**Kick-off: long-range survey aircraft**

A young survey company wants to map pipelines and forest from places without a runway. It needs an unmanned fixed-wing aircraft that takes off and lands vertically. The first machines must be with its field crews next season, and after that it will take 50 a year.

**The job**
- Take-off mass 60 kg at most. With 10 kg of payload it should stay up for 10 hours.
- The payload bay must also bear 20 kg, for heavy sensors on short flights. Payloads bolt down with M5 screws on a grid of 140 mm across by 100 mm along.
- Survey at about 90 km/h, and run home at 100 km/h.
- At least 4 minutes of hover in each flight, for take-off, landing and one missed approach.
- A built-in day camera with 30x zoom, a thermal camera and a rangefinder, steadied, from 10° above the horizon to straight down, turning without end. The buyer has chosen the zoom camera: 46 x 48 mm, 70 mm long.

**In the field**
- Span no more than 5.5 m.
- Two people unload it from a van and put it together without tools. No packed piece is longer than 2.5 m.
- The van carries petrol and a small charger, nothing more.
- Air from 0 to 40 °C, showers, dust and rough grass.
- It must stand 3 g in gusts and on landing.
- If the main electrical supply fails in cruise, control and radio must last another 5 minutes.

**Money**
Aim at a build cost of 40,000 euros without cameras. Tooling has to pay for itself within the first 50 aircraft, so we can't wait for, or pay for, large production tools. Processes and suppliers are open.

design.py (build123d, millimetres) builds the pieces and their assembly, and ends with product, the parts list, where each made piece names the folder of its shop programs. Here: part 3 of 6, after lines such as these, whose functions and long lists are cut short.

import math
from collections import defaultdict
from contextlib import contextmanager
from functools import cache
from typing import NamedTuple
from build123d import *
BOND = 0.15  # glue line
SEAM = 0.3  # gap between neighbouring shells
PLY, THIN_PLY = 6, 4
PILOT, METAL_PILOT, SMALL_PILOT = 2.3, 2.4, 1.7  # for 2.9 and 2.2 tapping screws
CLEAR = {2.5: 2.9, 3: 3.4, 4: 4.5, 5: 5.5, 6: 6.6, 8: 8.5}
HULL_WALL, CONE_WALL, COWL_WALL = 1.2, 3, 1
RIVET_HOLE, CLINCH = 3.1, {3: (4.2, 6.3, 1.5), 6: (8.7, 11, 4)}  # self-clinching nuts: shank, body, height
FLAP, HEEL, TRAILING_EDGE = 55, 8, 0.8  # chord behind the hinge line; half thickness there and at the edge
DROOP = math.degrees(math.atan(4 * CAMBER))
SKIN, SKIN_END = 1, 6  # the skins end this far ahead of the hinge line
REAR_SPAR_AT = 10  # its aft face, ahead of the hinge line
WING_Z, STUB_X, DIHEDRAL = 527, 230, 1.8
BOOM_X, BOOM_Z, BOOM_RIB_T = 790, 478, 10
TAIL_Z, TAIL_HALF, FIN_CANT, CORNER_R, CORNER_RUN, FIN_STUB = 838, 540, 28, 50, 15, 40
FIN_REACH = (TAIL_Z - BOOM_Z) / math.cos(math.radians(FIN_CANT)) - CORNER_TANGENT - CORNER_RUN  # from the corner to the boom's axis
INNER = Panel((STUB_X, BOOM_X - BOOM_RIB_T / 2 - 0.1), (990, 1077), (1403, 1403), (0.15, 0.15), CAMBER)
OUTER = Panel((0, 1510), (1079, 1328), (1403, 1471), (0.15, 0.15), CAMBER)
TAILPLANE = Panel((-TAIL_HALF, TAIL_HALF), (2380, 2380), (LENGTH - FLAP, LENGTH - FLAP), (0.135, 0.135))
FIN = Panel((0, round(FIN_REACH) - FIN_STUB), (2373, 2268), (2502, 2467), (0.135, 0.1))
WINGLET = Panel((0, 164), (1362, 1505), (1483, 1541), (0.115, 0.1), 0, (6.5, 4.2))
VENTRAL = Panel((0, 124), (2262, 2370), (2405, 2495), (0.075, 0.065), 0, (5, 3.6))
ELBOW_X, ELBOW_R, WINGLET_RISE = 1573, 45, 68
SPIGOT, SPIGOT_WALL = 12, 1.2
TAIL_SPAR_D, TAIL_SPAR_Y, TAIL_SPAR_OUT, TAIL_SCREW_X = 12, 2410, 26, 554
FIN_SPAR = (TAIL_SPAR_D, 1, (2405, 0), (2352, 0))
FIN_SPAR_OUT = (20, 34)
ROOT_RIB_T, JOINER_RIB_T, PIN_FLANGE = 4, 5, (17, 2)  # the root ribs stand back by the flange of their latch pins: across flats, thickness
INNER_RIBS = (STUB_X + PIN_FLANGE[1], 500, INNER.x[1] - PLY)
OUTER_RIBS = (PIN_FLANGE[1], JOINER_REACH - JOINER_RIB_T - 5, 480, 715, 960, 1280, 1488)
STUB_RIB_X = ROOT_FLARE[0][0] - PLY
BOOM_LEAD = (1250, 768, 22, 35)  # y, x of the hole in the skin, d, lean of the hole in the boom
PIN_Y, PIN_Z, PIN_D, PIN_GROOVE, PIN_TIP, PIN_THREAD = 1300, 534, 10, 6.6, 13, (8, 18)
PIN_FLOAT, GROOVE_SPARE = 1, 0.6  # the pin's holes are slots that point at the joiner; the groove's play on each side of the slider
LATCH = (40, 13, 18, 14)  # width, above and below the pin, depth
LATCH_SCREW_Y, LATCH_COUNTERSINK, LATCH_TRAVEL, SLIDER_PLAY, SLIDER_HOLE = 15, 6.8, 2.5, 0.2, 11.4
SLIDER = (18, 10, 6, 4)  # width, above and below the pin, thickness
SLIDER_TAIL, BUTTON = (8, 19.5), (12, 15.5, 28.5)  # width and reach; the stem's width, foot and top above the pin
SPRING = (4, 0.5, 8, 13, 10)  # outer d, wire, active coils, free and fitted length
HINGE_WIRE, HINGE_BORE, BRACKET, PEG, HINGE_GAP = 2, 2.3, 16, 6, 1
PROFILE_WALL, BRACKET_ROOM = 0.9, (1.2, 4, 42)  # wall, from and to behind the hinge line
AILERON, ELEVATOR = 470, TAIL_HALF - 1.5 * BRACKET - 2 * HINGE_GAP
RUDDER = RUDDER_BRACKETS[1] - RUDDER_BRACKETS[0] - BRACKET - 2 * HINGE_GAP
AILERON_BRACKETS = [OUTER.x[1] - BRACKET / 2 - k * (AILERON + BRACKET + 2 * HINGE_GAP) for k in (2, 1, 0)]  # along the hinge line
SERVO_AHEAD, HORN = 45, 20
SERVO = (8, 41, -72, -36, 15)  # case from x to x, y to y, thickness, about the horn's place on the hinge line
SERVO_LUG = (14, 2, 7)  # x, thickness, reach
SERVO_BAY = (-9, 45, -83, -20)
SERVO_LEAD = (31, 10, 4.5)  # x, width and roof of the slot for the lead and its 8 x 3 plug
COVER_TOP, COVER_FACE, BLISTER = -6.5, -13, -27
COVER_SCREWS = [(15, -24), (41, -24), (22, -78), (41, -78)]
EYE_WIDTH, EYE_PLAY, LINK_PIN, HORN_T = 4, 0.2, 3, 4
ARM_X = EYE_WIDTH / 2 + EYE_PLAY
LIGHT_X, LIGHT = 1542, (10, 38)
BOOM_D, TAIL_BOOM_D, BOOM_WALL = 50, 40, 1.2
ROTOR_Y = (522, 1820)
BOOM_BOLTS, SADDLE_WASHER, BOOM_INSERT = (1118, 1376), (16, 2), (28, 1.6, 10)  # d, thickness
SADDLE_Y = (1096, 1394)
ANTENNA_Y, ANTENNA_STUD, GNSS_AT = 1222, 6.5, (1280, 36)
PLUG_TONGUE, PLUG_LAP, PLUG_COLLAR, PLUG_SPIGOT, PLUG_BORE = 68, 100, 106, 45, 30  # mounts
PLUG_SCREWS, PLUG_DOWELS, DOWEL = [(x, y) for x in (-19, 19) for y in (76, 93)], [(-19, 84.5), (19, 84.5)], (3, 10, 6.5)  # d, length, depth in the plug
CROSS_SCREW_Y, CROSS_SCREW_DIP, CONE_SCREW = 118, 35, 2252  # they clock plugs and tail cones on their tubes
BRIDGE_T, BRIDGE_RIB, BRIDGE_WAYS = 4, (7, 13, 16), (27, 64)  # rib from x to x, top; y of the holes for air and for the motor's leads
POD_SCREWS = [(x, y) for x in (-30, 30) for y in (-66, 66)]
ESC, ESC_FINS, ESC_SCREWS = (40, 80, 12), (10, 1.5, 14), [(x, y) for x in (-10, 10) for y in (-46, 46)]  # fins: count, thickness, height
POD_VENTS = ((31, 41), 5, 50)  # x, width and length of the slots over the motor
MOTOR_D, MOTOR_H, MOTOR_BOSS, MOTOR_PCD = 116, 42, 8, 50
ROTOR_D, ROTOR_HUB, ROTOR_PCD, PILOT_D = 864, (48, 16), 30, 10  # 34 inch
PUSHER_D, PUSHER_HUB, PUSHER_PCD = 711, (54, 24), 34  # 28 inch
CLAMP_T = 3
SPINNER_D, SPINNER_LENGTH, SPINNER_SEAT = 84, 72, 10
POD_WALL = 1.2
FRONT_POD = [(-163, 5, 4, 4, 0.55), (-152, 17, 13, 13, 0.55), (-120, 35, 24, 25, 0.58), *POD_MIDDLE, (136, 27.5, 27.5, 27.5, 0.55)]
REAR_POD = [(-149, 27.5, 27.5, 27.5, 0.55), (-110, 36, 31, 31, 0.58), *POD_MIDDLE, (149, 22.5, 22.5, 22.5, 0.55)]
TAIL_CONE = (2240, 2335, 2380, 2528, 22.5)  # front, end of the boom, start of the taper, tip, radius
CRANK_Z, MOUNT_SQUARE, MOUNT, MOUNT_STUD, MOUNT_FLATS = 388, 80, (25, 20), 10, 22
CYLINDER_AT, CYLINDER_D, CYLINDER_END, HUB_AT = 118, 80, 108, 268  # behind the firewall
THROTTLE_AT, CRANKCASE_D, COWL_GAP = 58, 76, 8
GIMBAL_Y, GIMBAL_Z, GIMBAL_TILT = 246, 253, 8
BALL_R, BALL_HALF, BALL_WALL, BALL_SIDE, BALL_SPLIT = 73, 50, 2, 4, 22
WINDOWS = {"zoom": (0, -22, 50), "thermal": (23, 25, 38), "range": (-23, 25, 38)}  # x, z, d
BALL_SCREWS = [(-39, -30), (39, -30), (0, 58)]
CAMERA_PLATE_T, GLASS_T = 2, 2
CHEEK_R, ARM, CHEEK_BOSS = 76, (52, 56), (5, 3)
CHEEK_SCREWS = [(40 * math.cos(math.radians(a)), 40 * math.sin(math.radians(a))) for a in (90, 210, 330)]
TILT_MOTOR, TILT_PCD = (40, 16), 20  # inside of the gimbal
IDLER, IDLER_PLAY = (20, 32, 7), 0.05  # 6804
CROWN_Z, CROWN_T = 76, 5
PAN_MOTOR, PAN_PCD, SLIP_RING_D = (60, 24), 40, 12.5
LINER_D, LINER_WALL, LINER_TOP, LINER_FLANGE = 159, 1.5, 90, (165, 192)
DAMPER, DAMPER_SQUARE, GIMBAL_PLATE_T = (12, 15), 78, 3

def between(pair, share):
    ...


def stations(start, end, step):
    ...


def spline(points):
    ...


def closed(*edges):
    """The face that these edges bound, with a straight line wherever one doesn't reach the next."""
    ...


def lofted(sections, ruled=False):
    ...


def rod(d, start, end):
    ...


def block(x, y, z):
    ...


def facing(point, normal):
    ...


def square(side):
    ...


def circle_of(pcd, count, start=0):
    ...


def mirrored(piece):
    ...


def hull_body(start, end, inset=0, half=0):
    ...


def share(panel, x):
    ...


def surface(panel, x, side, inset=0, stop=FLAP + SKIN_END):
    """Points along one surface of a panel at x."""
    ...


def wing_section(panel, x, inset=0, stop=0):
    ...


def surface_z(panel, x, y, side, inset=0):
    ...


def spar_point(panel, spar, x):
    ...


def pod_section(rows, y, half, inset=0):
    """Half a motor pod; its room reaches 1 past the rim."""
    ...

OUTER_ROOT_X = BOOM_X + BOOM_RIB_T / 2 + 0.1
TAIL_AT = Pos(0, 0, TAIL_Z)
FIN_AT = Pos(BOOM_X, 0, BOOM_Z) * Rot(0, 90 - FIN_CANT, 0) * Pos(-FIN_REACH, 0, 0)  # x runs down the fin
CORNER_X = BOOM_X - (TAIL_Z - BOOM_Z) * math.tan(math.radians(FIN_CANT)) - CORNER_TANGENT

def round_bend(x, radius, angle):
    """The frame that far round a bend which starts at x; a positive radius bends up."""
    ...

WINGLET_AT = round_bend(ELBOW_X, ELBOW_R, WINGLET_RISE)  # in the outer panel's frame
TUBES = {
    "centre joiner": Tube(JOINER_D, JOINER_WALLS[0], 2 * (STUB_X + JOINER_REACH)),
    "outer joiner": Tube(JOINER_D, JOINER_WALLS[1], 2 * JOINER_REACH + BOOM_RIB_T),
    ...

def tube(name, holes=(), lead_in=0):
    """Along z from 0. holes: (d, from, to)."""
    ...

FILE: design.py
# ======================================================================== Trailing edges, hinges and servo bays

def wedge(y, inset=0):
    """Half the thickness of the trailing wedge, y behind the hinge line."""
    return between((HEEL, TRAILING_EDGE), y / FLAP) - inset


@cache
def flap_profile():
    """Section of every control surface: x aft from the hinge line."""
    with BuildSketch() as sketch:
        with BuildLine():
            Polyline((0, -HEEL), (FLAP, -TRAILING_EDGE), (FLAP, TRAILING_EDGE), (0, HEEL))
            ThreePointArc((0, HEEL), (-HEEL, 0), (0, -HEEL))
        make_face()
        with BuildSketch(mode=Mode.SUBTRACT):
            Circle(HEEL - PROFILE_WALL - 0.05)
            Polygon(*[(y, side * wedge(y, PROFILE_WALL)) for y, side in ((0, -1), (46, -1), (46, 1), (0, 1))], align=None)
            Circle(HINGE_BORE / 2 + 1.1, mode=Mode.SUBTRACT)
            with Locations((0, 0), (22, 0)):
                Rectangle(1.1, 2 * HEEL, mode=Mode.SUBTRACT)
        Circle(HINGE_BORE / 2, mode=Mode.SUBTRACT)
    return sketch.sketch


def fixed_outline(droop):
    """A fixed piece of trailing edge, with the tongue that enters between the skins."""
    slope = math.tan(math.radians(droop))
    upper = [(y, -slope * y + wedge(y)) for y in (FLAP, 0.4 - SKIN_END)]
    lower = [(y, -slope * y - wedge(y)) for y in (0.4 - SKIN_END, FLAP)]
    tongue = HEEL - SKIN - 0.2
    return [*upper, (0.4 - SKIN_END, tongue), (-REAR_SPAR_AT, tongue), (-REAR_SPAR_AT, -tongue), (0.4 - SKIN_END, -tongue), *lower]


@cache
def edge_profile():
    slope = math.tan(math.radians(DROOP))
    with BuildSketch() as sketch:
        Polygon(*fixed_outline(DROOP), align=None)
        for start, end in ((1.4 - SKIN_END, 20), (21, 46)):
            Polygon(*[(y, -slope * y + side * wedge(y, PROFILE_WALL)) for y, side in ((start, -1), (end, -1), (end, 1), (start, 1))], align=None, mode=Mode.SUBTRACT)
        with Locations((1.2 - REAR_SPAR_AT, 0)):
            Rectangle(6, 2 * (HEEL - SKIN - 1.3), align=(Align.MIN, Align.CENTER), mode=Mode.SUBTRACT)
    return sketch.sketch


PROFILES = {"aileron": (flap_profile, AILERON), "elevator": (flap_profile, ELEVATOR), "rudder": (flap_profile, RUDDER),
            "inner edge": (edge_profile, round(INNER.x[1] - INNER.x[0]) - 1), "outer edge": (edge_profile, AILERON_BRACKETS[0] - BRACKET / 2 - 4)}


def profile(name):
    section, length = PROFILES[name][0](), PROFILES[name][1]
    with BuildPart() as part:
        extrude(section, length / 2, both=True)
    return part.part


def make_aileron():
    return profile("aileron")


def make_elevator():
    return profile("elevator")


def make_rudder():
    return profile("rudder")


def make_inner_trailing_edge():
    return profile("inner edge")


def make_outer_trailing_edge():
    return profile("outer edge")


def hinge_bracket(droop):
    """Hollow behind the wire."""
    slope, (wall, start, end) = math.tan(math.radians(droop)), BRACKET_ROOM
    with BuildPart() as part:
        with BuildSketch():
            Polygon(*fixed_outline(droop), align=None)
            Polygon(*[(y, -slope * y + side * wedge(y, wall)) for y, side in ((start, -1), (end, -1), (end, 1), (start, 1))], align=None, mode=Mode.SUBTRACT)
            Circle(HINGE_WIRE / 2 + 0.1, mode=Mode.SUBTRACT)
        extrude(amount=BRACKET / 2, both=True)
        add(rod(PEG, (-REAR_SPAR_AT, 0, 0), (0.2 - REAR_SPAR_AT - THIN_PLY, 0, 0)))
    return part.part


def make_wing_hinge():
    return hinge_bracket(DROOP)


def make_tail_hinge():
    return hinge_bracket(0)


def make_horn():
    """Lying flat: x aft from the hinge line, y up. Its foot is bonded under the control surface."""
    foot = [(y, -wedge(y) - 0.05) for y in (3, 33)]
    with BuildPart() as part:
        with BuildSketch():
            Polygon(foot[0], (-3, 2 - HORN), (2, -HORN - 3), (foot[1][0] - 3, foot[1][1] - 1), align=None)
            with Locations((0, -HORN)):
                Circle(4)
                Circle(1.75, mode=Mode.SUBTRACT)  # M2.5 insert
        extrude(amount=HORN_T / 2, both=True)
        with BuildSketch():
            Polygon(foot[1], foot[0], *[(y, z - 1.5) for y, z in foot], align=None)
        extrude(amount=11, both=True)
    return part.part


def servo_room(low, high):
    """Where the servo, its lugs and its arm lie, between two heights."""
    x0, x1, y0, y1, _ = SERVO
    lug, thick, reach = SERVO_LUG
    return [block((x0 - 0.1, x1 + 0.1), (y0 - 0.1, y1 + 0.1), (low, high)), block((lug - 0.1, lug + thick + 0.1), (y0 - reach - 0.3, y1 + reach + 0.3), (low, high)),
            block((-5.5, x0), (-SERVO_AHEAD - 17, SERVO_BAY[3] - 7), (low, high))]


@cache
def make_port_servo_frame():
    """The servo's lead drops into the open slot, which also passes its plug."""
    x0, x1, y0, _ = SERVO_BAY
    top, (lead, width, roof) = SERVO[4] / 2, SERVO_LEAD
    with BuildPart() as part:
        add(block((x0, x1), (y0, -REAR_SPAR_AT - THIN_PLY), (COVER_TOP, top - 0.5)))
        add(block((SERVO[0] - 2, x1), (SERVO[2] - 2, SERVO[3]), (0, top + 1.2)))
        fillet(part.edges().filter_by(Axis.Z).group_by(Axis.Y)[0], 3)
        add(servo_room(-20, top + 0.05)[:2] + servo_room(-20, 20)[2:], mode=Mode.SUBTRACT)
        add(block((22, 34), (SERVO[3], -20), (-20, 20)), mode=Mode.SUBTRACT)
        add(block((lead - width / 2, lead + width / 2), (y0 - 1, SERVO[2] + 1), (-20, roof)), mode=Mode.SUBTRACT)
        with Locations(COVER_SCREWS):
            Hole(SMALL_PILOT / 2)
    return part.part


def make_starboard_servo_frame():
    return mirrored(make_port_servo_frame())


@cache
def make_port_servo_cover():
    x0, x1, y0, y1 = SERVO_BAY
    with BuildPart() as blister:
        with BuildSketch(Plane.YZ.offset(-7.5)):
            with BuildLine():
                Polyline((-SERVO_AHEAD - 10, BLISTER), (y1, BLISTER), (y1, COVER_TOP), (y0 + 4, COVER_TOP), (y0 + 4, COVER_FACE + 4))
                Bezier((y0 + 4, COVER_FACE + 4), (y0 + 5, BLISTER + 6), (y0 + 14, BLISTER), (-SERVO_AHEAD - 10, BLISTER))
            make_face()
        extrude(amount=16)
        fillet([e for e in blister.edges() if e.bounding_box().min.Z < BLISTER + 0.1 and e.bounding_box().size.Y > 1], 3.5)
    with BuildPart() as part:
        with BuildSketch(Plane.XY.offset(COVER_FACE)):
            with Locations(((x0 + x1) / 2, (y0 + y1) / 2)):
                RectangleRounded(x1 - x0, y1 - y0, 3)
        extrude(amount=COVER_TOP - COVER_FACE)
        chamfer(part.edges().group_by(Axis.Z)[0], 1)
        add(blister.part)
        add(servo_room(-SERVO[4] / 2, 0)[:2], mode=Mode.SUBTRACT)
        add(block((-5.5, 6.5), (-SERVO_AHEAD - 17, y1 + 1), (BLISTER + 2, 0)), mode=Mode.SUBTRACT)
        add(block((20, 38), (SERVO[2] + 4, SERVO[3] - 4), (COVER_FACE + 1.5, 0)), mode=Mode.SUBTRACT)
        with Locations(COVER_SCREWS):
            Hole(1.25)
    return part.part


def make_starboard_servo_cover():
    return mirrored(make_port_servo_cover())


# ======================================================================== Wing latches

def latch_pin(reach):
    """Along z; the flange bears on the root rib at z = 0, and the slider's near face lies reach further on."""
    r, (flats, flange), (thread, stud) = PIN_D / 2 - 0.025, PIN_FLANGE, PIN_THREAD
    start, end = reach - GROOVE_SPARE, reach + SLIDER[3] + GROOVE_SPARE
    return [(0, end + PIN_TIP), (2, end + PIN_TIP), (r, end + 2), (r, end), (PIN_GROOVE / 2, end), (PIN_GROOVE / 2, start), (r, start), (r, flange), (flats, flange), (flats, 0),
            (thread / 2, 0), (thread / 2, 1 - stud), (thread / 2 - 1, -stud), (0, -stud)]


def turned(outline, holes=()):
    """A piece turned about z to an outline of (radius, z). holes: (d, [(x, y), ...])."""
    with BuildPart() as part:
        with BuildSketch(Plane.XZ):
            Polygon(*outline, align=None)
        revolve(axis=Axis.Z)
        for d, places in holes:
            with Locations(places):
                Hole(d / 2)
    return part.part


ROOT_PIN = latch_pin(INNER_RIBS[0] - STUB_RIB_X + SLIDER_PLAY / 2)
BOOM_PIN = latch_pin(OUTER_ROOT_X + OUTER_RIBS[0] - INNER_RIBS[-1] + SLIDER_PLAY / 2)


def flanged_pin(outline):
    """A spanner holds the flange while the nut is tightened."""
    with BuildPart() as part:
        with BuildSketch(Plane.XZ):
            Polygon(*outline, align=None)
        revolve(axis=Axis.Z)
        with BuildSketch():
            RegularPolygon(PIN_FLANGE[0] / 2, 6, major_radius=False)
        extrude(amount=50, both=True, mode=Mode.INTERSECT)
    return part.part


def make_root_pin():
    return flanged_pin(ROOT_PIN)


def make_boom_pin():
    return flanged_pin(BOOM_PIN)


@cache
def slider_outline(play=0.0, travel=0):
    width, below, above, _ = SLIDER
    with BuildSketch() as sketch:
        with Locations((0, -below)):
            RectangleRounded(width + 2 * play, below + above + travel, 2.2 - 2 * play, align=(Align.CENTER, Align.MIN))
        Rectangle(SLIDER_TAIL[0] + 2 * play, SLIDER_TAIL[1], align=(Align.CENTER, Align.MAX))
        if travel:  # the spring's pocket
            with Locations((0, above - 2)):
                RectangleRounded(SPRING[0] + 3.6, SPRING[4] + 2, 1.8, align=(Align.CENTER, Align.MIN))
    return sketch.sketch


LATCH_OUTLINE = [(side * x, y) for side in (1, -1) for x, y in [(LATCH[0] / 2, -LATCH[1]), (LATCH[0] / 2, LATCH[2] - 11), (LATCH[0] / 2 - 11, LATCH[2])][::side]]


def make_latch_housing():
    """Its open face, at z = 0, lies against the rib."""
    pocket = slider_outline(SLIDER_PLAY, LATCH_TRAVEL)
    with BuildPart() as part:
        with BuildSketch():
            Polygon(*LATCH_OUTLINE, align=None)
        extrude(amount=-LATCH[3])
        extrude(pocket, SLIDER[3] + 2 * SLIDER_PLAY, dir=(0, 0, -1), mode=Mode.SUBTRACT)
        with BuildSketch():
            SlotOverall(PIN_D + PIN_FLOAT, PIN_D)
        extrude(amount=-LATCH[3], mode=Mode.SUBTRACT)
        with GridLocations(2 * LATCH_SCREW_Y, 0, 2, 1):
            Hole(1.5)  # M3
    return part.part


def make_latch_slider():
    outline = slider_outline()
    with BuildPart() as part:
        with BuildSketch():
            add(outline)
            with Locations((0, (PIN_GROOVE - SLIDER_HOLE) / 2 + 0.1)):  # catches 1.6 deep; pressed down, it clears the pin by 0.5 all round
                Circle(SLIDER_HOLE / 2, mode=Mode.SUBTRACT)
        extrude(amount=SLIDER[3])
    return part.part

def make_latch_button():
    """Its forked stem straddles the slider's tail."""
    width, foot, top = BUTTON
    with BuildPart() as part:
        with Locations((0, 0, top - foot)):
            Cylinder(width / 2 + 2, 3, align=(Align.CENTER, Align.CENTER, Align.MIN))
        fillet(part.edges().sort_by(Axis.Z)[-1], 2)
        Box(width, SLIDER[3] - 0.4, top - foot, align=(Align.CENTER, Align.CENTER, Align.MIN))
        Box(SLIDER_TAIL[0] + 0.2, SLIDER[3], 2 * (SLIDER_TAIL[1] - foot), mode=Mode.SUBTRACT)
    return part.part


def make_latch_spring():
    outer, wire, _, _, fitted = SPRING
    return turned([(outer / 2 - wire, 0), (outer / 2, 0), (outer / 2, fitted), (outer / 2 - wire, fitted)])


# ======================================================================== Winglets and tail fittings

SPIGOT_INSET, SPIGOT_STOP = SKIN + BOND + 0.05, FLAP + REAR_SPAR_AT + THIN_PLY + 3
ROOM_INSET, ROOM_STOP = SPIGOT_INSET + SPIGOT_WALL, SPIGOT_STOP + 2
FITTING_WALL, FITTING_STOP, FITTING_END = 1.6, 30, 3  # between its spigots a fitting is thinner, and hollow to this far from its trailing edge; its end walls


def hollow(panel, wall):
    """The smaller panel that is the room inside a printed one."""
    chords = [hinge + FLAP - nose for nose, hinge in zip(panel.nose, panel.hinge)]
    return panel._replace(nose=tuple(y + 2.2 * wall for y in panel.nose), heel=tuple(h - 1.3 * wall for h in panel.heel),
                          thick=tuple((t * c - 2.1 * wall) / (c - 2.2 * wall) for t, c in zip(panel.thick, chords)))


def spigot(panel, start, end, at=Pos(), inset=SPIGOT_INSET):
    """What enters the open end of a panel."""
    return lofted([wing_section(panel, x, inset, SPIGOT_STOP) for x in (start, end)], True).moved(at)


def blend(first, x, second, other_x, part, stop):
    """The section that is part of the way from one panel's to another's, at x = 0."""
    sides = [[Vector(0, p.Y, p.Z) for p in (between(pair, part) for pair in zip(surface(first, x, side, 0, stop), surface(second, other_x, side, 0, stop)))] for side in (1, -1)]
    return closed(spline(sides[0]), spline(sides[1][::-1]))


def light_ends():
    return [Vector(x, between(OUTER.nose, share(OUTER, x)) + 0.5, 0) for x in (LIGHT_X - LIGHT[1] / 2, LIGHT_X + LIGHT[1] / 2)]


def elbow(first, second, start, bend, run, wall=0, stop=0):
    """Leaves one panel at start, goes round bend (x, radius, angle) and runs on into the other panel from x to x."""
    first, second, (x, radius, angle) = hollow(first, wall), hollow(second, wall), bend
    arc, sections = abs(radius) * math.radians(angle), []
    for s in stations(start - x, arc + run[1] - run[0], 7):
        turn = min(max(s / arc, 0), 1)
        beyond = min(s, 0) + max(s - arc, 0)
        sections.append(blend(first, x + min(s, 0), second, run[0] + max(s - arc, 0), turn * turn * (3 - 2 * turn), stop).moved(round_bend(x, radius, angle * turn) * Pos(beyond, 0, 0)))
    return lofted(sections)


WING_TIP_BEND, CORNER_BEND = (ELBOW_X, ELBOW_R, WINGLET_RISE), (CORNER_X, -CORNER_R, 90 - FIN_CANT)


@cache
def make_port_wing_tip():
    """Turns the wing up into the winglet, and carries the position light."""
    tip, (a, b) = OUTER.x[1], light_ends()
    seat = rod(LIGHT[0] + 0.2, a, b)
    boss = rod(LIGHT[0] + 4, a - (b - a) * 0.05, b + (b - a) * 0.05)
    rooms = [elbow(OUTER, WINGLET, tip - SPIGOT - 1, WING_TIP_BEND, (0, SPIGOT + 1), ROOM_INSET, ROOM_STOP).cut(boss),
             elbow(OUTER, WINGLET, tip + FITTING_END, WING_TIP_BEND, (0, -FITTING_END), FITTING_WALL, FITTING_STOP).cut(boss)]
    with BuildPart() as part:
        add(elbow(OUTER, WINGLET, tip + SEAM, WING_TIP_BEND, (0, 0)))
        add(spigot(OUTER, tip - SPIGOT, tip + 2))
        add(spigot(hollow(WINGLET, SKIN), -1, SPIGOT, WINGLET_AT, BOND))
        for room in (*rooms, seat):
            add(room, mode=Mode.SUBTRACT)
        add(rod(4, (a + b) / 2, (a + b) / 2 + Vector(0, 14, 0)), mode=Mode.SUBTRACT)
    return part.part


def make_starboard_wing_tip():
    return mirrored(make_port_wing_tip())


def make_winglet():
    with BuildPart() as part:
        loft([wing_section(WINGLET, x) for x in (SEAM, WINGLET.x[1])], ruled=True)
        loft([wing_section(hollow(WINGLET, SKIN), x, 0, FLAP - 15) for x in (-1, WINGLET.x[1] - 2)], ruled=True, mode=Mode.SUBTRACT)
    return part.part


FIN_FROM_TAIL = TAIL_AT.inverse() * FIN_AT


def fin_spar_rod(d, start, end, at):
    return rod(d, spar_point(FIN, FIN_SPAR, start), spar_point(FIN, FIN_SPAR, end)).moved(at)


TAIL_SCREW_SEAT = 9.5


@cache
def make_port_tail_corner():
    """Joins the top of a fin to the tailplane, with a socket for each spar."""
    socket_end = TAIL_HALF + TAIL_SPAR_OUT + 0.5
    bosses = [block((TAIL_HALF - SPIGOT, socket_end + 2), (TAIL_SPAR_Y - 9, TAIL_SPAR_Y + 9), (-13, 13)),
              block((-FIN_SPAR_OUT[0] - 4, SPIGOT), (FIN_SPAR[2][0] - 11, FIN_SPAR[2][0] + 12), (-14, 14)).moved(FIN_FROM_TAIL)]
    rooms = [elbow(TAILPLANE, FIN, TAIL_HALF - SPIGOT - 1, CORNER_BEND, (-CORNER_RUN, SPIGOT + 1), ROOM_INSET, ROOM_STOP).cut(*bosses),
             elbow(TAILPLANE, FIN, TAIL_HALF + FITTING_END, CORNER_BEND, (-CORNER_RUN, -FITTING_END), FITTING_WALL, FITTING_STOP).cut(*bosses)]
    with BuildPart() as part:
        add(elbow(TAILPLANE, FIN, TAIL_HALF + SEAM, CORNER_BEND, (-CORNER_RUN, -SEAM)))
        add(spigot(TAILPLANE, TAIL_HALF - SPIGOT + 0.5, TAIL_HALF + 2))
        add(spigot(FIN, -2, SPIGOT - 0.5, FIN_FROM_TAIL))
        for room in rooms:
            add(room, mode=Mode.SUBTRACT)
        add(rod(TAIL_SPAR_D + 0.3, (TAIL_HALF - SPIGOT - 1, TAIL_SPAR_Y, 0), (socket_end, TAIL_SPAR_Y, 0)), mode=Mode.SUBTRACT)
        add(fin_spar_rod(FIN_SPAR[0] + 0.3, -FIN_SPAR_OUT[0] - 0.5, SPIGOT + 2, FIN_FROM_TAIL), mode=Mode.SUBTRACT)
        add([rod(13, (TAIL_SCREW_X, TAIL_SPAR_Y, TAIL_SCREW_SEAT), (TAIL_SCREW_X, TAIL_SPAR_Y, 20)),
             rod(CLEAR[4], (TAIL_SCREW_X, TAIL_SPAR_Y, -8), (TAIL_SCREW_X, TAIL_SPAR_Y, 20))], mode=Mode.SUBTRACT)
    return part.part


def make_starboard_tail_corner():
    return mirrored(make_port_tail_corner())


FIN_FROM_BOOM = Pos(-BOOM_X, 0, -BOOM_Z) * FIN_AT
CONE_SCREW_SEAT = TAIL_CONE[4] - 0.5


@cache
def tail_cone_body(inset=0, start=TAIL_CONE[0]):
    _, _, taper, tip, r = TAIL_CONE
    r, tip = r - inset, tip - 9 * inset * (inset > 0)
    with BuildPart() as part:
        with BuildSketch():
            with BuildLine():
                Polyline((r, taper), (r, start + 12 * (inset == 0) + 1), (r - 1.2 * (inset == 0), start), (0, start), (0, tip), (3.5 - min(inset, 0), tip))
                Bezier((3.5 - min(inset, 0), tip), (0.7 * r, between((taper, tip), 0.65)), (r, between((taper, tip), 0.3)), (r, taper))
            make_face()
        revolve(axis=Axis.Y)
    return part.part


@cache
def make_port_tail_cone():
    """Ends the boom and carries the fin: about the boom's axis."""
    start, boom_end, _, _, r = TAIL_CONE
    root = FIN.x[1]
    boss = block((root - SPIGOT, FIN_REACH), (FIN_SPAR[3][0] - 15, FIN_SPAR[3][0] + 11), (-14, 14)).moved(FIN_FROM_BOOM)
    fin_room = lofted([wing_section(hollow(FIN, ROOM_INSET), x, 0, ROOM_STOP) for x in (root - SPIGOT - 1, FIN_REACH - r - 1)], True).moved(FIN_FROM_BOOM)
    wide_room = lofted([wing_section(hollow(FIN, FITTING_WALL), x, 0, FITTING_STOP) for x in (root + FITTING_END, FIN_REACH - r - 2)], True).moved(FIN_FROM_BOOM)
    cone, cone_rooms = tail_cone_body(), [tail_cone_body(3.5, boom_end), tail_cone_body(2, boom_end + FITTING_END)]
    with BuildPart() as part:
        add(cone)
        add(lofted([wing_section(FIN, x) for x in (root + SEAM, FIN_REACH - 1)], True).moved(FIN_FROM_BOOM))
        add(spigot(FIN, root - SPIGOT + 0.5, root + 2, FIN_FROM_BOOM))
        for room in (fin_room, wide_room, *cone_rooms):
            add(room.cut(boss), mode=Mode.SUBTRACT)
        add(rod(TAIL_BOOM_D + 0.3, (0, start - 1, 0), (0, boom_end, 0)), mode=Mode.SUBTRACT)
        add(fin_spar_rod(FIN_SPAR[0] + 0.3, root - SPIGOT - 2, root + FIN_SPAR_OUT[1] + 0.5, FIN_FROM_BOOM), mode=Mode.SUBTRACT)
        add(rod(12, (root, 2392, 0), (FIN_REACH, 2392, 0)).moved(FIN_FROM_BOOM), mode=Mode.SUBTRACT)  # servo leads
        add([rod(3, (0, CONE_SCREW, 0), (0, CONE_SCREW, r)), rod(6.5, (0, CONE_SCREW, CONE_SCREW_SEAT), (0, CONE_SCREW, r + 1))], mode=Mode.SUBTRACT)
    return part.part


def make_starboard_tail_cone():
    return mirrored(make_port_tail_cone())


def make_ventral_fin():
    """x runs down from the boom's axis."""
    seat = tail_cone_body(-0.1).rotate(Axis.Y, 90)
    with BuildPart() as part:
        loft([wing_section(VENTRAL, x) for x in (2, VENTRAL.x[1])], ruled=True)
        loft([wing_section(hollow(VENTRAL, SPIGOT_WALL), x, 0, FLAP - 10) for x in (27, VENTRAL.x[1] - 2)], ruled=True, mode=Mode.SUBTRACT)
        add(seat, mode=Mode.SUBTRACT)
        add([rod(6, (0, y, 0), (30, y, 0)) for y in (2325, 2385)], mode=Mode.SUBTRACT)  # the powder leaves here
    return part.part


# ======================================================================== Booms, motor mounts and pods

BOOM_START = ROTOR_Y[0] + PLUG_COLLAR
BOOM_LEAD_WAY = Vector(math.sin(math.radians(BOOM_LEAD[3])), math.cos(math.radians(BOOM_LEAD[3])), 0)


CROSS_WAYS = [Vector(side * math.cos(math.radians(CROSS_SCREW_DIP)), 0, -math.sin(math.radians(CROSS_SCREW_DIP))) for side in (1, -1)]


def cross_holes(d, z):
    """For the screws that clock a plug, in a tube's own frame."""
    return [(3, (out.X * d / 2, out.Z * d / 2, z), (out.X * (d / 2 - 3), out.Z * (d / 2 - 3), z)) for out in CROSS_WAYS]


def boom_holes():
    """(d, from, to) in the port boom's own frame: z aft, y up, x inboard."""
    r, inset = BOOM_D / 2, CROSS_SCREW_Y - PLUG_COLLAR
    holes = [(CLEAR[6], (0, -r, y - BOOM_START), (0, r, y - BOOM_START)) for y in BOOM_BOLTS]
    lead = Vector(0, 0, BOOM_LEAD[0] - BOOM_START)
    antennas = [(ANTENNA_STUD, (0, side * r, y - BOOM_START), (0, side * (r - 5), y - BOOM_START)) for side, y in ((-1, ANTENNA_Y), (1, GNSS_AT[0]))]
    ends = cross_holes(BOOM_D, inset) + cross_holes(BOOM_D, TUBES["boom"].length - inset)
    return [*holes, *antennas, *ends, (BOOM_LEAD[2], tuple(lead + BOOM_LEAD_WAY * r), tuple(lead + BOOM_LEAD_WAY * 15))]


def tail_boom_holes():
    r, cone = TAIL_BOOM_D / 2, CONE_SCREW - ROTOR_Y[1] - PLUG_COLLAR
    return [*cross_holes(TAIL_BOOM_D, CROSS_SCREW_Y - PLUG_COLLAR), (METAL_PILOT, (0, r, cone), (0, r - 3, cone))]


@cache
def make_port_boom():
    return tube("boom", boom_holes())


def make_starboard_boom():
    return mirrored(make_port_boom())


def make_tail_boom():
    return tube("tail boom", tail_boom_holes())


@cache
def insert_profile():
    _, wall, web = BOOM_INSERT
    r = BOOM_D / 2 - BOOM_WALL - BOND
    with BuildSketch() as sketch:
        Circle(r)
        with BuildSketch(mode=Mode.SUBTRACT) as ways:
            Circle(r - wall)
            Rectangle(web, BOOM_D, mode=Mode.SUBTRACT)
            fillet(ways.vertices().filter_by(lambda v: abs(v.X) < web), 3)
    return sketch.sketch


def make_boom_insert():
    """Bonded inside the boom at each bolt: it takes the bolt's squeeze and doubles the wall round the holes. The leads pass beside its web."""
    section = insert_profile()
    with BuildPart() as part:
        extrude(section, BOOM_INSERT[0] / 2, both=True)
        add(rod(CLEAR[6], (0, -BOOM_D, 0), (0, BOOM_D, 0)), mode=Mode.SUBTRACT)
    return part.part


def saddle_section(y):
    fullness = math.sin(math.pi * between((0.06, 0.94), (y - SADDLE_Y[0]) / (SADDLE_Y[1] - SADDLE_Y[0]))) ** 0.6
    foot, top = 23.5 * fullness, 38 * fullness
    low, high = math.sqrt((BOOM_D / 2) ** 2 - (foot - 1.5) ** 2) - 1.5, WING_Z - BOOM_Z + surface_z(INNER, BOOM_X - 40, y, -1) - 0.5
    side = [(foot, low), (foot - 1, between((low, high - 1.2), 0.8)), (top, high - 1.2)]
    return closed(Edge.make_bezier(*[(x, y, z) for x, z in side]), Edge.make_line((top, y, high), (-top, y, high)), Edge.make_bezier(*[(-x, y, z) for x, z in side[::-1]]))


def make_saddle():
    """Fairs the boom into the wing; the boom rib's keel and the leads pass through it."""
    start, end = SADDLE_Y
    with BuildPart() as part:
        loft([saddle_section(y) for y in stations(start, end, 20)])
        add(rod(BOOM_D + 0.2, (0, start - 1, 0), (0, end + 1, 0)), mode=Mode.SUBTRACT)
        with BuildSketch():
            with Locations((0, (BOOM_BOLTS[0] + BOOM_BOLTS[1] - 3) / 2)):
                RectangleRounded(BOOM_RIB_T + 3, BOOM_BOLTS[1] - BOOM_BOLTS[0] + 32, 1)
            with Locations([(0, y) for y in BOOM_BOLTS]):
                Circle(SADDLE_WASHER[0] / 2 + 0.3)
            with Locations((0, BOOM_LEAD[0])):
                RectangleRounded(30, 170, 14)
        extrude(amount=60, mode=Mode.SUBTRACT)
        for side in (1, -1):
            way = Vector(side * BOOM_LEAD_WAY.X, 0, BOOM_LEAD_WAY.Y)
            add(rod(BOOM_LEAD[2] + 0.3, way * 15 + Vector(0, BOOM_LEAD[0], 0), way * 50 + Vector(0, BOOM_LEAD[0], 0)), mode=Mode.SUBTRACT)
    return part.part


def plug_outline(d):
    """(radius, distance from the motor's axis) of the plug for a boom of that diameter."""
    r, end = d / 2 - BOOM_WALL - 0.1, PLUG_COLLAR + PLUG_SPIGOT
    return [(PLUG_BORE / 2, PLUG_TONGUE), (BOOM_D / 2, PLUG_TONGUE), (BOOM_D / 2, PLUG_COLLAR), (r, PLUG_COLLAR), (r, end - 0.8), (r - 0.8, end),
            (r - 2, end), (r - 2, PLUG_COLLAR), (PLUG_BORE / 2, PLUG_COLLAR)]


def plug(d):
    """Bonded and screwed into a boom's end; the motor bridge is dowelled and screwed onto its half-round tongue."""
    with BuildPart() as part:
        with BuildSketch():
            Polygon(*plug_outline(d), align=None)
        revolve(axis=Axis.Y)
        add(block((-BOOM_D, BOOM_D), (0, PLUG_LAP), (0, BOOM_D)), mode=Mode.SUBTRACT)
        with Locations(PLUG_SCREWS):
            Hole(2, 11)  # M4
        with Locations(PLUG_DOWELS):
            Hole(DOWEL[0] / 2, DOWEL[2] + 1)
        add([rod(METAL_PILOT, (0, CROSS_SCREW_Y, 0), out * BOOM_D + Vector(0, CROSS_SCREW_Y, 0)) for out in CROSS_WAYS], mode=Mode.SUBTRACT)
    return part.part


def make_boom_plug():
    return plug(BOOM_D)


def make_tail_boom_plug():
    return plug(TAIL_BOOM_D)


@cache
def bridge_outline():
    end, (ear_x, ear_y) = PLUG_LAP - 0.2, POD_SCREWS[-1]
    quarter = [(BOOM_D / 2, ear_y - 16), (ear_x + 5, ear_y - 6), (ear_x + 5, ear_y + 6), (BOOM_D / 2, ear_y + 16), (BOOM_D / 2, end)]
    half = [(x, -y) for x, y in quarter[::-1]] + quarter
    with BuildSketch() as sketch:
        Polygon(*half, *[(-x, y) for x, y in half[::-1]], align=None)
        fillet([v for v in sketch.vertices() if abs(v.Y) < end - 1], 7)
    return sketch.sketch


BRIDGE_HOLES = [(CLEAR[4], circle_of(MOTOR_PCD, 4, 45) + [(x, side * y) for x, y in PLUG_SCREWS for side in (1, -1)]), (CLEAR[3], POD_SCREWS), (13, [(0, side * y) for y in BRIDGE_WAYS for side in (1, -1)] + [(0, 0)]),
                (DOWEL[0] + 0.05, [(x, side * y) for x, y in PLUG_DOWELS for side in (1, -1)])]


def make_motor_bridge():
    """The motor hangs under it, and its controller sits on the two ribs."""
    outline, (inner, outer, top) = bridge_outline(), BRIDGE_RIB
    with BuildPart() as part:
        extrude(outline, BRIDGE_T)
        with BuildSketch():
            with GridLocations(inner + outer, 0, 2, 1):
                Rectangle(outer - inner, 2 * (PLUG_LAP - 0.2))
        extrude(amount=top)
        for d, places in BRIDGE_HOLES:
            with Locations(places):
                Hole(d / 2)
        with Locations([(x, y, top) for x, y in ESC_SCREWS]):
            Hole(1.5, 9)  # M3
    return part.part


def pod(rows, half, booms):
    """Half a motor pod, split at the boom's axis. booms: (end, diameter) of each tube that leaves it."""
    start, end = rows[0][0], rows[-1][0]
    along = lambda a, b: [between((a, b), s if len(booms) > 1 else s ** 1.25) for s in stations(0, 1, 1 / 22)]
    outside = lofted([pod_section(rows, y, half) for y in along(start, end)])
    room = lofted([pod_section(rows, y, half, POD_WALL) for y in along(start + 6, end - 6)])
    bosses = [rod(9 if half > 0 else 8, (x, y, BRIDGE_T if half > 0 else 0), (x, y, 60 * half)) for x, y in POD_SCREWS]
    if half < 0:  # a skirt round the motor
        bosses.append(rod(MOTOR_D + 4 + 2 * POD_WALL, (0, 0, -22), (0, 0, -60)))
    with BuildPart() as part:
        add(outside)
        add(room.cut(*bosses), mode=Mode.SUBTRACT)
        for y, d in booms:
            add(rod(d + 0.4, (0, math.copysign(PLUG_COLLAR, y), 0), (0, y * 1.01, 0)), mode=Mode.SUBTRACT)
        if half > 0:
            add([rod(d, (x, y, z), (x, y, 60)) for x, y in POD_SCREWS for d, z in ((CLEAR[3], 0), (6.4, BRIDGE_T + 2))], mode=Mode.SUBTRACT)
            with BuildSketch(Plane.XY.offset(BRIDGE_T)):  # the controller's fins stand in the rotor's inflow, which draws air down through the motor too
                RectangleRounded(ESC[0] + 4, ESC[1] + 4, 4)
                with Locations([(side * x, 0) for x in POD_VENTS[0] for side in (1, -1)]):
                    SlotOverall(POD_VENTS[2], POD_VENTS[1], rotation=90)
            extrude(amount=60, mode=Mode.SUBTRACT)
        else:
            add(rod(MOTOR_D + 4, (0, 0, -10), (0, 0, -60)), mode=Mode.SUBTRACT)
            add([rod(PILOT, (x, y, 1), (x, y, -13)) for x, y in POD_SCREWS], mode=Mode.SUBTRACT)
    return part.part


FRONT_POD_BOOMS, REAR_POD_BOOMS = [(FRONT_POD[-1][0], BOOM_D)], [(REAR_POD[0][0], BOOM_D), (REAR_POD[-1][0], TAIL_BOOM_D)]


def make_front_pod_top():
    return pod(FRONT_POD, 1, FRONT_POD_BOOMS)


def make_front_pod_bottom():
    return pod(FRONT_POD, -1, FRONT_POD_BOOMS)


def make_rear_pod_top():
    return pod(REAR_POD, 1, REAR_POD_BOOMS)


def make_rear_pod_bottom():
    return pod(REAR_POD, -1, REAR_POD_BOOMS)


def propeller_clamp(hub, bolt, bolts):
    with BuildPart() as part:
        Cylinder(hub[0] / 2 - 2, CLAMP_T, align=(Align.CENTER, Align.CENTER, Align.MIN))
        Hole(PILOT_D / 2 + 0.15)
        with Locations(bolts):
            Hole(CLEAR[bolt] / 2)
    return part.part


ROTOR_BOLTS, PUSHER_BOLTS = circle_of(ROTOR_PCD, 4, 45), circle_of(PUSHER_PCD, 6)


def make_rotor_clamp():
    return propeller_clamp(ROTOR_HUB, 4, ROTOR_BOLTS)


def make_spinner():
    """Along z; its boss bears on the crankshaft's end at z = 0."""
    r, rim = SPINNER_D / 2, 0.5 - CLAMP_T
    with BuildPart() as part:
        with BuildSketch(Plane.XZ):
            with BuildLine():
                Bezier((r, rim), (r, 30), (24, SPINNER_LENGTH - 6), (5, SPINNER_LENGTH))
                Polyline((5, SPINNER_LENGTH), (5, SPINNER_SEAT), (CLEAR[5] / 2, SPINNER_SEAT), (CLEAR[5] / 2, 0), (7, 0), (7, SPINNER_LENGTH - 3))
                Bezier((7, SPINNER_LENGTH - 3), (24, SPINNER_LENGTH - 10), (r - 2, 29), (r - 2, rim))
                Line((r - 2, rim), (r, rim))
            make_face()
        revolve(axis=Axis.Z)
    return part.part


def make_pusher_clamp():
    return propeller_clamp(PUSHER_HUB, 5, PUSHER_BOLTS)


# ======================================================================== Gimbal, about the centre of its ball

def make_gimbal_liner():
    """The recess in the belly; the gimbal's dampers stand on its top. In the aircraft's frame."""
    start, end = GIMBAL_Y - LINER_FLANGE[1] / 2 - 6, GIMBAL_Y + LINER_FLANGE[1] / 2 + 6
    outside, under, over = (hull_body(start - k, end + k, inset, -1) for k, inset in enumerate((0, HULL_WALL + BOND, HULL_WALL + 2.3)))
    base = Plane.XY.offset(GIMBAL_Z - 20).shift_origin((0, GIMBAL_Y, GIMBAL_Z - 20))
    with BuildPart() as flange:
        with BuildSketch(base):
            Ellipse(LINER_FLANGE[0] / 2 - 0.1, LINER_FLANGE[1] / 2)
        extrude(amount=LINER_TOP + 35)
        add(under, mode=Mode.INTERSECT)
        add(over, mode=Mode.SUBTRACT)
    with BuildPart() as part:
        with BuildSketch(base):
            Circle(LINER_D / 2)
        extrude(amount=LINER_TOP + 20)
        add(outside, mode=Mode.INTERSECT)
        add(flange.part)
        with BuildSketch(base):
            Circle(LINER_D / 2 - LINER_WALL)
        extrude(amount=LINER_TOP + 17, mode=Mode.SUBTRACT)
        with Locations((0, GIMBAL_Y, GIMBAL_Z + LINER_TOP)):
            Hole(PAN_MOTOR[0] / 2 + 4, 4)
            with Locations(square(DAMPER_SQUARE)):
                Hole(CLEAR[3] / 2, 4)
    return part.part


def make_gimbal_plate():
    with BuildPart() as part:
        with BuildSketch():
            RectangleRounded(DAMPER_SQUARE + 16, DAMPER_SQUARE + 16, 8)
            with PolarLocations(DAMPER_SQUARE / 2 + 22, 4):
                Circle(29, mode=Mode.SUBTRACT)
            Circle(SLIP_RING_D / 2 + 0.3, mode=Mode.SUBTRACT)
            with Locations(square(DAMPER_SQUARE) + circle_of(PAN_PCD, 4, 45)):
                Circle(CLEAR[3] / 2, mode=Mode.SUBTRACT)
        extrude(amount=GIMBAL_PLATE_T)
    return part.part


def make_yoke():
    inner, outer = ARM
    with BuildPart() as part:
        Sphere(CHEEK_R, rotation=(0, 90, 0))
        Box(2 * outer, 200, 200, mode=Mode.INTERSECT)
        add(block((-outer, outer), (-26, 26), (30, CROWN_Z + CROWN_T)))
        fillet(part.edges().filter_by(Axis.Y).group_by(Axis.Z)[-1], 4)
        add(block((-inner, inner), (-100, 100), (-100, CROWN_Z)), mode=Mode.SUBTRACT)
        add(rod(PAN_MOTOR[0] + 12, (0, 0, CROWN_Z), (0, 0, CROWN_Z + CROWN_T)))
        add([rod(CHEEK_BOSS[0], (side * outer, y, z), (side * (outer + CHEEK_BOSS[1]), y, z)) for side in (1, -1) for y, z in CHEEK_SCREWS])
        with BuildSketch(Plane.YZ):  # the tilt motor slides up this slot
            with Locations((0, -40)):
                SlotCenterToCenter(80, TILT_MOTOR[0] + 3, rotation=90)
        extrude(amount=outer + 1, mode=Mode.SUBTRACT)
        with BuildSketch(Plane.YZ):
            Circle(IDLER[0] / 2 + 2.1)
        extrude(amount=-outer - 1, mode=Mode.SUBTRACT)
        add([rod(SMALL_PILOT, (-CHEEK_R, y, z), (CHEEK_R, y, z)) for y, z in CHEEK_SCREWS], mode=Mode.SUBTRACT)
        with Locations((0, 0, CROWN_Z + CROWN_T)):
            Hole(4, CROWN_T + 1)
            with Locations(circle_of(PAN_PCD, 4, 45)):
                Hole(CLEAR[3] / 2, CROWN_T + 1)
        add(block((-outer - 1, outer + 1), (-2, 2), (CROWN_Z - 4, CROWN_Z + 2)), mode=Mode.SUBTRACT)  # way for the leads
    return part.part


CHEEK_SEAT, TILT_SEAT, TILT_END = 61.5, 70, BALL_HALF + TILT_MOTOR[1]


def cheek(motor):
    """A side cover of the yoke, along z. One carries the tilt motor, the other the hollow axle."""
    screws = [(z, y) for y, z in CHEEK_SCREWS]
    with BuildPart() as room:
        Sphere(CHEEK_R - BALL_WALL)
        add([rod(8, (x, y, 40), (x, y, CHEEK_R)) for x, y in screws], mode=Mode.SUBTRACT)
        add(rod(TILT_PCD + 10, (0, 0, TILT_END), (0, 0, CHEEK_R)) if motor else rod(IDLER[0] + 3.6, (0, 0, 40), (0, 0, CHEEK_R)), mode=Mode.SUBTRACT)
    with BuildPart() as part:
        Sphere(CHEEK_R)
        Box(200, 200, 2 * ARM[1], mode=Mode.SUBTRACT)
        split(bisect_by=Plane.XY)
        add(room.part, mode=Mode.SUBTRACT)
        add([rod(d, (x, y, z), (x, y, CHEEK_R)) for x, y in screws for d, z in ((2.5, ARM[1] - 1), (4.8, CHEEK_SEAT))], mode=Mode.SUBTRACT)
        add([rod(CHEEK_BOSS[0] + 0.5, (x, y, ARM[1] - 1), (x, y, ARM[1] + CHEEK_BOSS[1] + 0.3)) for x, y in screws], mode=Mode.SUBTRACT)
        if motor:
            add([rod(d, (x, y, z), (x, y, CHEEK_R)) for x, y in circle_of(TILT_PCD, 3) for d, z in ((CLEAR[2.5], TILT_END - 1), (5.2, TILT_SEAT))], mode=Mode.SUBTRACT)
        else:
            r, tip = (IDLER[0] - IDLER_PLAY) / 2, BALL_HALF - IDLER[2]
            with BuildSketch(Plane.XZ):
                Polygon((0, tip), (r - 0.5, tip), (r, tip + 0.5), (r, BALL_HALF), (r + 1.6, BALL_HALF), (r + 1.6, ARM[1] + 1), (0, ARM[1] + 1), align=None)
            revolve(axis=Axis.Z)
            add([rod(IDLER[0] - 6, (0, 0, 0), (0, 0, TILT_END)), rod(6, (0, 0, ARM[1] + 5), (14, 14, ARM[1] + 5))], mode=Mode.SUBTRACT)
        add(rod(5, (40, 10, ARM[1] + 1), (60, 10, ARM[1] + 1)), mode=Mode.SUBTRACT)  # the leads leave here
    return part.part


def make_motor_cheek():
    return cheek(True)


def make_axle_cheek():
    return cheek(False)


def window_at(name):
    """The seat of a window's glass, square to the ball."""
    x, z, d = WINDOWS[name]
    way = Vector(x, -math.sqrt(BALL_R ** 2 - x * x - z * z), z).normalized()
    return facing(way * (math.sqrt(BALL_R ** 2 - (d / 2) ** 2) - GLASS_T - 0.3), way)


def ball_body(r, half):
    return Solid.make_sphere(r, Plane.YZ).intersect(block((-half, half), (-100, 100), (-100, 100))).solid()


def ball_bosses(start, end):
    """A boss at each screw, webbed to the nearest wall."""
    webs = [block(sorted((x, 1.5 * x)) if x else (-4.5, 4.5), (start, end), (z - 4.5, z + 4.5) if x else (z, z + 20)) for x, z in BALL_SCREWS]
    return [rod(9, (x, start, z), (x, end, z)).fuse(web) for (x, z), web in zip(BALL_SCREWS, webs)]


def make_ball_front():
    rims = [rod(d + 4, (0, 0, -2), (0, 0, 12)).moved(window_at(name)) for name, (_, _, d) in WINDOWS.items()]
    hub = rod(IDLER[1] + 5, (-BALL_HALF, 0, 0), (IDLER[2] + 1.5 - BALL_HALF, 0, 0))
    room = ball_body(BALL_R - BALL_WALL, BALL_HALF - BALL_SIDE).cut(*rims, hub, *ball_bosses(BALL_SPLIT - 13, BALL_SPLIT + 1))
    with BuildPart() as part:
        add(ball_body(BALL_R, BALL_HALF))
        add(room, mode=Mode.SUBTRACT)
        split(bisect_by=Plane.XZ.offset(-BALL_SPLIT))
        for name, (_, _, d) in WINDOWS.items():
            add([rod(d + 0.2, (0, 0, 0), (0, 0, 12)).moved(window_at(name)), rod(d - 4, (0, 0, -3), (0, 0, 1)).moved(window_at(name))], mode=Mode.SUBTRACT)
        add([rod(IDLER[1] + IDLER_PLAY, (-BALL_HALF, 0, 0), (IDLER[2] - BALL_HALF, 0, 0)), rod(IDLER[1] - 3, (-BALL_HALF, 0, 0), (0, 0, 0))], mode=Mode.SUBTRACT)
        add([rod(CLEAR[2.5], (0, y, z), (BALL_HALF, y, z)) for z, y in circle_of(TILT_PCD, 3)], mode=Mode.SUBTRACT)
        add([rod(PILOT, (x, BALL_SPLIT - 14, z), (x, BALL_SPLIT, z)) for x, z in BALL_SCREWS], mode=Mode.SUBTRACT)
    return part.part


BALL_SEAT = BALL_SPLIT + CAMERA_PLATE_T + 2


def make_ball_back():
    room = ball_body(BALL_R - BALL_WALL, BALL_HALF - BALL_WALL).cut(*ball_bosses(BALL_SPLIT + CAMERA_PLATE_T, BALL_R))
    with BuildPart() as part:
        add(ball_body(BALL_R, BALL_HALF))
        add(room, mode=Mode.SUBTRACT)
        split(bisect_by=Plane.XZ.offset(-BALL_SPLIT), keep=Keep.BOTTOM)
        add([rod(d, (x, y, z), (x, BALL_R, z)) for x, z in BALL_SCREWS for d, y in ((CLEAR[3], BALL_SPLIT), (6.4, BALL_SEAT))], mode=Mode.SUBTRACT)
    return part.part


CAMERA_SCREWS = {"zoom": [(-16, -16), (16, -16)], "thermal": [(0, -8), (0, 8)], "range": [(0, -8), (0, 8)]}


def make_camera_plate():
    with BuildPart() as part:
        with BuildSketch():
            Circle(BALL_R - 7)
            Rectangle(2 * (BALL_HALF - BALL_SIDE), 200, mode=Mode.INTERSECT)
            with Locations(BALL_SCREWS + [(WINDOWS[name][0] + x, WINDOWS[name][1] + z) for name, screws in CAMERA_SCREWS.items() for x, z in screws]):
                Circle(CLEAR[3] / 2, mode=Mode.SUBTRACT)
            with Locations((-34, -6), (34, -6)):
                Circle(6, mode=Mode.SUBTRACT)
        extrude(amount=CAMERA_PLATE_T)
    return part.part


# ======================================================================== Bought parts, to their outside sizes

SOCKET_HEADS = {2.5: (4.5, 2.5, 2), 3: (5.5, 3, 2.5), 4: (7, 4, 3), 5: (8.5, 5, 4), 6: (10, 6, 5)}  # ISO 4762: d, height, key
BUTTON_HEADS = {3: (5.7, 1.65, 2), 4: (7.6, 2.2, 2.5), 6: (10.5, 3.3, 4)}  # ISO 7380
PAN_HEADS = {2.2: (4.2, 1.8), 2.9: (5.5, 2.4)}
NUTS = {3: (5.5, 4), 5: (8, 6.2), 8: (13, 9.2)}  # ISO 10511: across flats, height
WASHERS = {3: (3.2, 7, 0.5), 8: (8.4, 16, 1.6)}  # ISO 7089


@cache
def standard(name):
    """A standard screw, nut, washer, pin, rivet or insert, by its name."""
    kind, size = name.split()
    d, length = [float(v) for v in (size.lstrip("M") + "x0").split("x")[:2]]
    r, key = d / 2, 0
    shank = [(r, 0), (r, 0.12 * d - length), (0.38 * d, -length), (0, -length)]
    if kind == "ISO4762":
        head, top, key = SOCKET_HEADS[d]
        outline = [(0, top), (0.45 * head, top), (head / 2, 0.9 * top), (head / 2, 0), *shank]
    elif kind == "ISO7380":
        head, top, key = BUTTON_HEADS[d]
        outline = [(0, top), (0.62 * key, top), (0.45 * head, 0.45 * top), (head / 2, 0.15 * top), (head / 2, 0), *shank]
    elif kind == "ISO10642":
        top, key = 0, 2
        outline = [(0, 0), (1.12 * d, 0), (r, -0.62 * d), *shank[1:]]
    elif kind == "TAPPING":
        head, top = PAN_HEADS[d]
        outline = [(0, top), (head / 3, top), (head / 2, 0.58 * top), (head / 2, 0), (r, 0), (r, 0.8 * d - length), (0.1 * d, -length), (0, -length)]
    elif kind == "ISO7089":
        bore, outside, top = WASHERS[d]
        outline = [(bore / 2, 0), (outside / 2, 0), (outside / 2, top), (bore / 2, top)]
    elif kind in ("STUD", "ISO2338"):
        foot = 0.1 * d * (kind != "STUD")
        tip = foot or 0.12 * d
        outline = [(0, 0), (r - foot, 0), (r, foot or 1), (r, length - tip), (r - tip, length), (0, length)]
    elif kind == "CLINCH":
        spigot, body, top = CLINCH[d]
        outline = [(r, -0.9), (spigot / 2, -0.9), (spigot / 2, 0), (body / 2, 0), (body / 2, top), (r, top)]
    elif kind == "RIVET":
        head = [(0, 0.6 * d), (0.2 * d, 0.6 * d), (0.62 * d, 0.36 * d), (0.875 * d, 0), (r, 0)]
        outline = head + [(x, -length - z) for x, z in head[::-1]]
    elif kind == "INSERT":
        outline = [(r, 0), (r + 0.5, 0), (r + 0.5, -length), (r, -length)]
    else:
        flats, top = NUTS[d]
        outline = [(r, 0), (0.58 * flats, 0), (0.58 * flats, 0.74 * top), (0.47 * flats, 0.74 * top), (0.4 * flats, top), (r, top)]
    with BuildPart() as part:
        with BuildSketch(Plane.XZ):
            Polygon(*outline, align=None)
        revolve(axis=Axis.Z)
        if key:
            with BuildSketch(Plane.XY.offset(top)):
                RegularPolygon(key / 2, 6, major_radius=False)
            extrude(amount=-0.55 * key, mode=Mode.SUBTRACT)
        elif kind == "TAPPING":
            with Locations((0, 0, top)), PolarLocations(0, 2, 0, 180):
                Box(0.9 * d, 0.22 * d, top, mode=Mode.SUBTRACT)
        elif kind == "ISO10511":
            with BuildSketch():
                RegularPolygon(flats / 2, 6, major_radius=False)
            extrude(amount=top, mode=Mode.INTERSECT)
    return part.part


def make_thumb_screw():
    return turned([(0, 3), (5, 3), (6, 2), (6, 0), (2, 0), (2, -7.5), (1.5, -8), (0, -8)])


def make_tail_thumb_screw():
    return turned([(0, 7), (5, 7), (6, 6), (6, 0), (2, 0), (2, -15.5), (1.5, -16), (0, -16)])


def make_link_pin():
    top = EYE_WIDTH + 2 * EYE_PLAY
    return turned([(0, top + 2), (2.75, top + 2), (2.75, top), (LINK_PIN / 2, top), (LINK_PIN / 2, 0), (1.25, 0), (1.25, -3), (0, -3)])


def make_pushrod():
    with BuildPart() as part:
        add(rod(3, (0, -SERVO_AHEAD, 0), (0, 0, 0)))
        for y, way in ((-SERVO_AHEAD, 1), (0, -1)):
            add([rod(7, (-EYE_WIDTH / 2, y, 0), (EYE_WIDTH / 2, y, 0)), rod(EYE_WIDTH - 0.2, (0, y, 0), (0, y + 13 * way, 0))])
            add(rod(LINK_PIN + 0.06, (-5, y, 0), (5, y, 0)), mode=Mode.SUBTRACT)
    return part.part


def make_servo():
    x0, x1, y0, y1, thick = SERVO
    lug, lug_t, reach = SERVO_LUG
    with BuildPart() as part:
        add(block((x0, x1), (y0, y1), (-thick / 2, thick / 2)))
        fillet(part.edges().filter_by(Axis.X), 1.5)
        add(block((lug, lug + lug_t), (y0 - reach, y1 + reach), (-thick / 2, thick / 2)))
        add([rod(6.06, (x0, -SERVO_AHEAD, 0), (x0 + 6, -SERVO_AHEAD, 0)), rod(11, (x0 + 5.9, -SERVO_AHEAD, 0), (x0 + 9.1, -SERVO_AHEAD, 0))], mode=Mode.SUBTRACT)
    return part.part


def make_servo_arm():
    """The servo's output, with its splined aluminium arm."""
    with BuildPart() as part:
        with BuildSketch(Plane.YZ.offset(ARM_X)):
            Circle(5)
            Polygon((-5, 0), (-3.5, -HORN), (3.5, -HORN), (5, 0), align=None)
            with Locations((0, -HORN)):
                Circle(3.5)
                Circle(1.25, mode=Mode.SUBTRACT)
        extrude(amount=3.5)
        add([rod(6, (ARM_X, 0, 0), (SERVO[0] + 6, 0, 0)), rod(10, (SERVO[0] + 6, 0, 0), (SERVO[0] + 9, 0, 0))])
    return part.part


def make_lift_stator():
    """Its mounting face is z = 0."""
    with BuildPart() as part:
        with BuildSketch(Plane.XY.offset(-10)):
            Circle(MOTOR_D / 2 - 7)
            with PolarLocations(MOTOR_D / 2 - 14, 18):
                Rectangle(16, 4, mode=Mode.SUBTRACT)
        extrude(amount=-23)
        add(rod(MOTOR_PCD + 14, (0, 0, 0), (0, 0, -10)))
        CounterBoreHole(7.53, 11, 5, MOTOR_H)
        with Locations(circle_of(MOTOR_PCD, 4, 45)):
            Hole(2, 9)
    return part.part

def make_lift_bell():
    r, face = MOTOR_D / 2, -MOTOR_H - MOTOR_BOSS
    with BuildPart() as part:
        with BuildSketch(Plane.XZ):
            Polygon((0, -2), (10, -2), (10, -4.9), (7.5, -4.9), (7.5, -33.1), (12, -33.1), (12, 5 - MOTOR_H), (r - 6, 5 - MOTOR_H), (r - 6, -9), (r, -9), (r, 4 - MOTOR_H), (r - 4, -MOTOR_H),
                    (22, -MOTOR_H), (22, face), (PILOT_D / 2, face), (PILOT_D / 2, face - ROTOR_HUB[1] - CLAMP_T), (0, face - ROTOR_HUB[1] - CLAMP_T), align=None)
        revolve(axis=Axis.Z)
        with BuildSketch(Plane.XY.offset(-MOTOR_H)):
            with PolarLocations(38, 8, 22.5):
                SlotOverall(20, 12)
        extrude(amount=6, mode=Mode.SUBTRACT)
        add([rod(4, (x, y, face), (x, y, face + 9)) for x, y in ROTOR_BOLTS], mode=Mode.SUBTRACT)
    return part.part


BLADE = [(0.03, 0.48, 0.33), (0.12, 0.58, 0.2), (0.24, 0.9, 0.115), (0.38, 1, 0.085), (0.55, 0.92, 0.07), (0.72, 0.74, 0.065), (0.87, 0.52, 0.065), (0.96, 0.33, 0.07), (1, 0.16, 0.1)]  # radius, chord, thickness


def propeller(diameter, pitch, chord, hub, bolts, bolt, hand):
    """Two blades along x; it pulls towards +z, and turns anticlockwise about z if hand is 1."""
    sections = []
    for at, wide, thick in BLADE:
        r, c = at * diameter / 2, wide * chord
        twist = min(math.degrees(math.atan(pitch / (2 * math.pi * r))), 95 * (at - 0.03))
        side = [(0.42, 0), (0.4, 0.28), (0.12, 0.52), (-0.25, 0.36), (-0.58, 0.05)]
        faces = [spline([Vector(r, hand * y * c, way * z * thick * c) for y, z in side][::way]) for way in (1, -1)]
        sections.append(closed(*faces).moved(Pos(0, 0, -hub[1] / 2) * Rot(hand * twist, 0, 0)))
    blade = lofted(sections)
    with BuildPart() as part:
        Cylinder(hub[0] / 2, hub[1], align=(Align.CENTER, Align.CENTER, Align.MAX))
        with PolarLocations(0, 2):
            add(blade)
        Hole(PILOT_D / 2 + 0.03)
        with Locations(bolts):
            Hole(bolt / 2 + 0.15)
    return part.part


def make_right_hand_rotor():
    return propeller(ROTOR_D, 292, 88, ROTOR_HUB, ROTOR_BOLTS, 4, 1)


def make_left_hand_rotor():
    return propeller(ROTOR_D, 292, 88, ROTOR_HUB, ROTOR_BOLTS, 4, -1)


def make_pusher():
    return propeller(PUSHER_D, 305, 68, PUSHER_HUB, PUSHER_BOLTS, 5, 1)


def make_motor_controller():
    (width, length, height), (fins, fin, rise) = ESC, ESC_FINS
    with BuildPart() as part:
        Box(width, length, height, align=(Align.CENTER, Align.CENTER, Align.MIN))
        with Locations((0, 0, height)), GridLocations((width - fin) / (fins - 1), 0, fins, 1):
            Box(fin, length, rise, align=(Align.CENTER, Align.CENTER, Align.MIN))
        with BuildSketch():
            RectangleRounded(30, length + 22, 3)
            with Locations(ESC_SCREWS):
                Circle(CLEAR[3] / 2, mode=Mode.SUBTRACT)
        extrude(amount=2.5)
    return part.part


ENGINE_PLATE, GENERATOR = (MOUNT[1], MOUNT[1] + 5), (196, 230, 84)
THROTTLE_SCREWS = [(0, -21), (0, 21)]
THROTTLE_Z = CRANKCASE_D / 2 + 2
CRANK_END = HUB_AT + PUSHER_HUB[1] + CLAMP_T
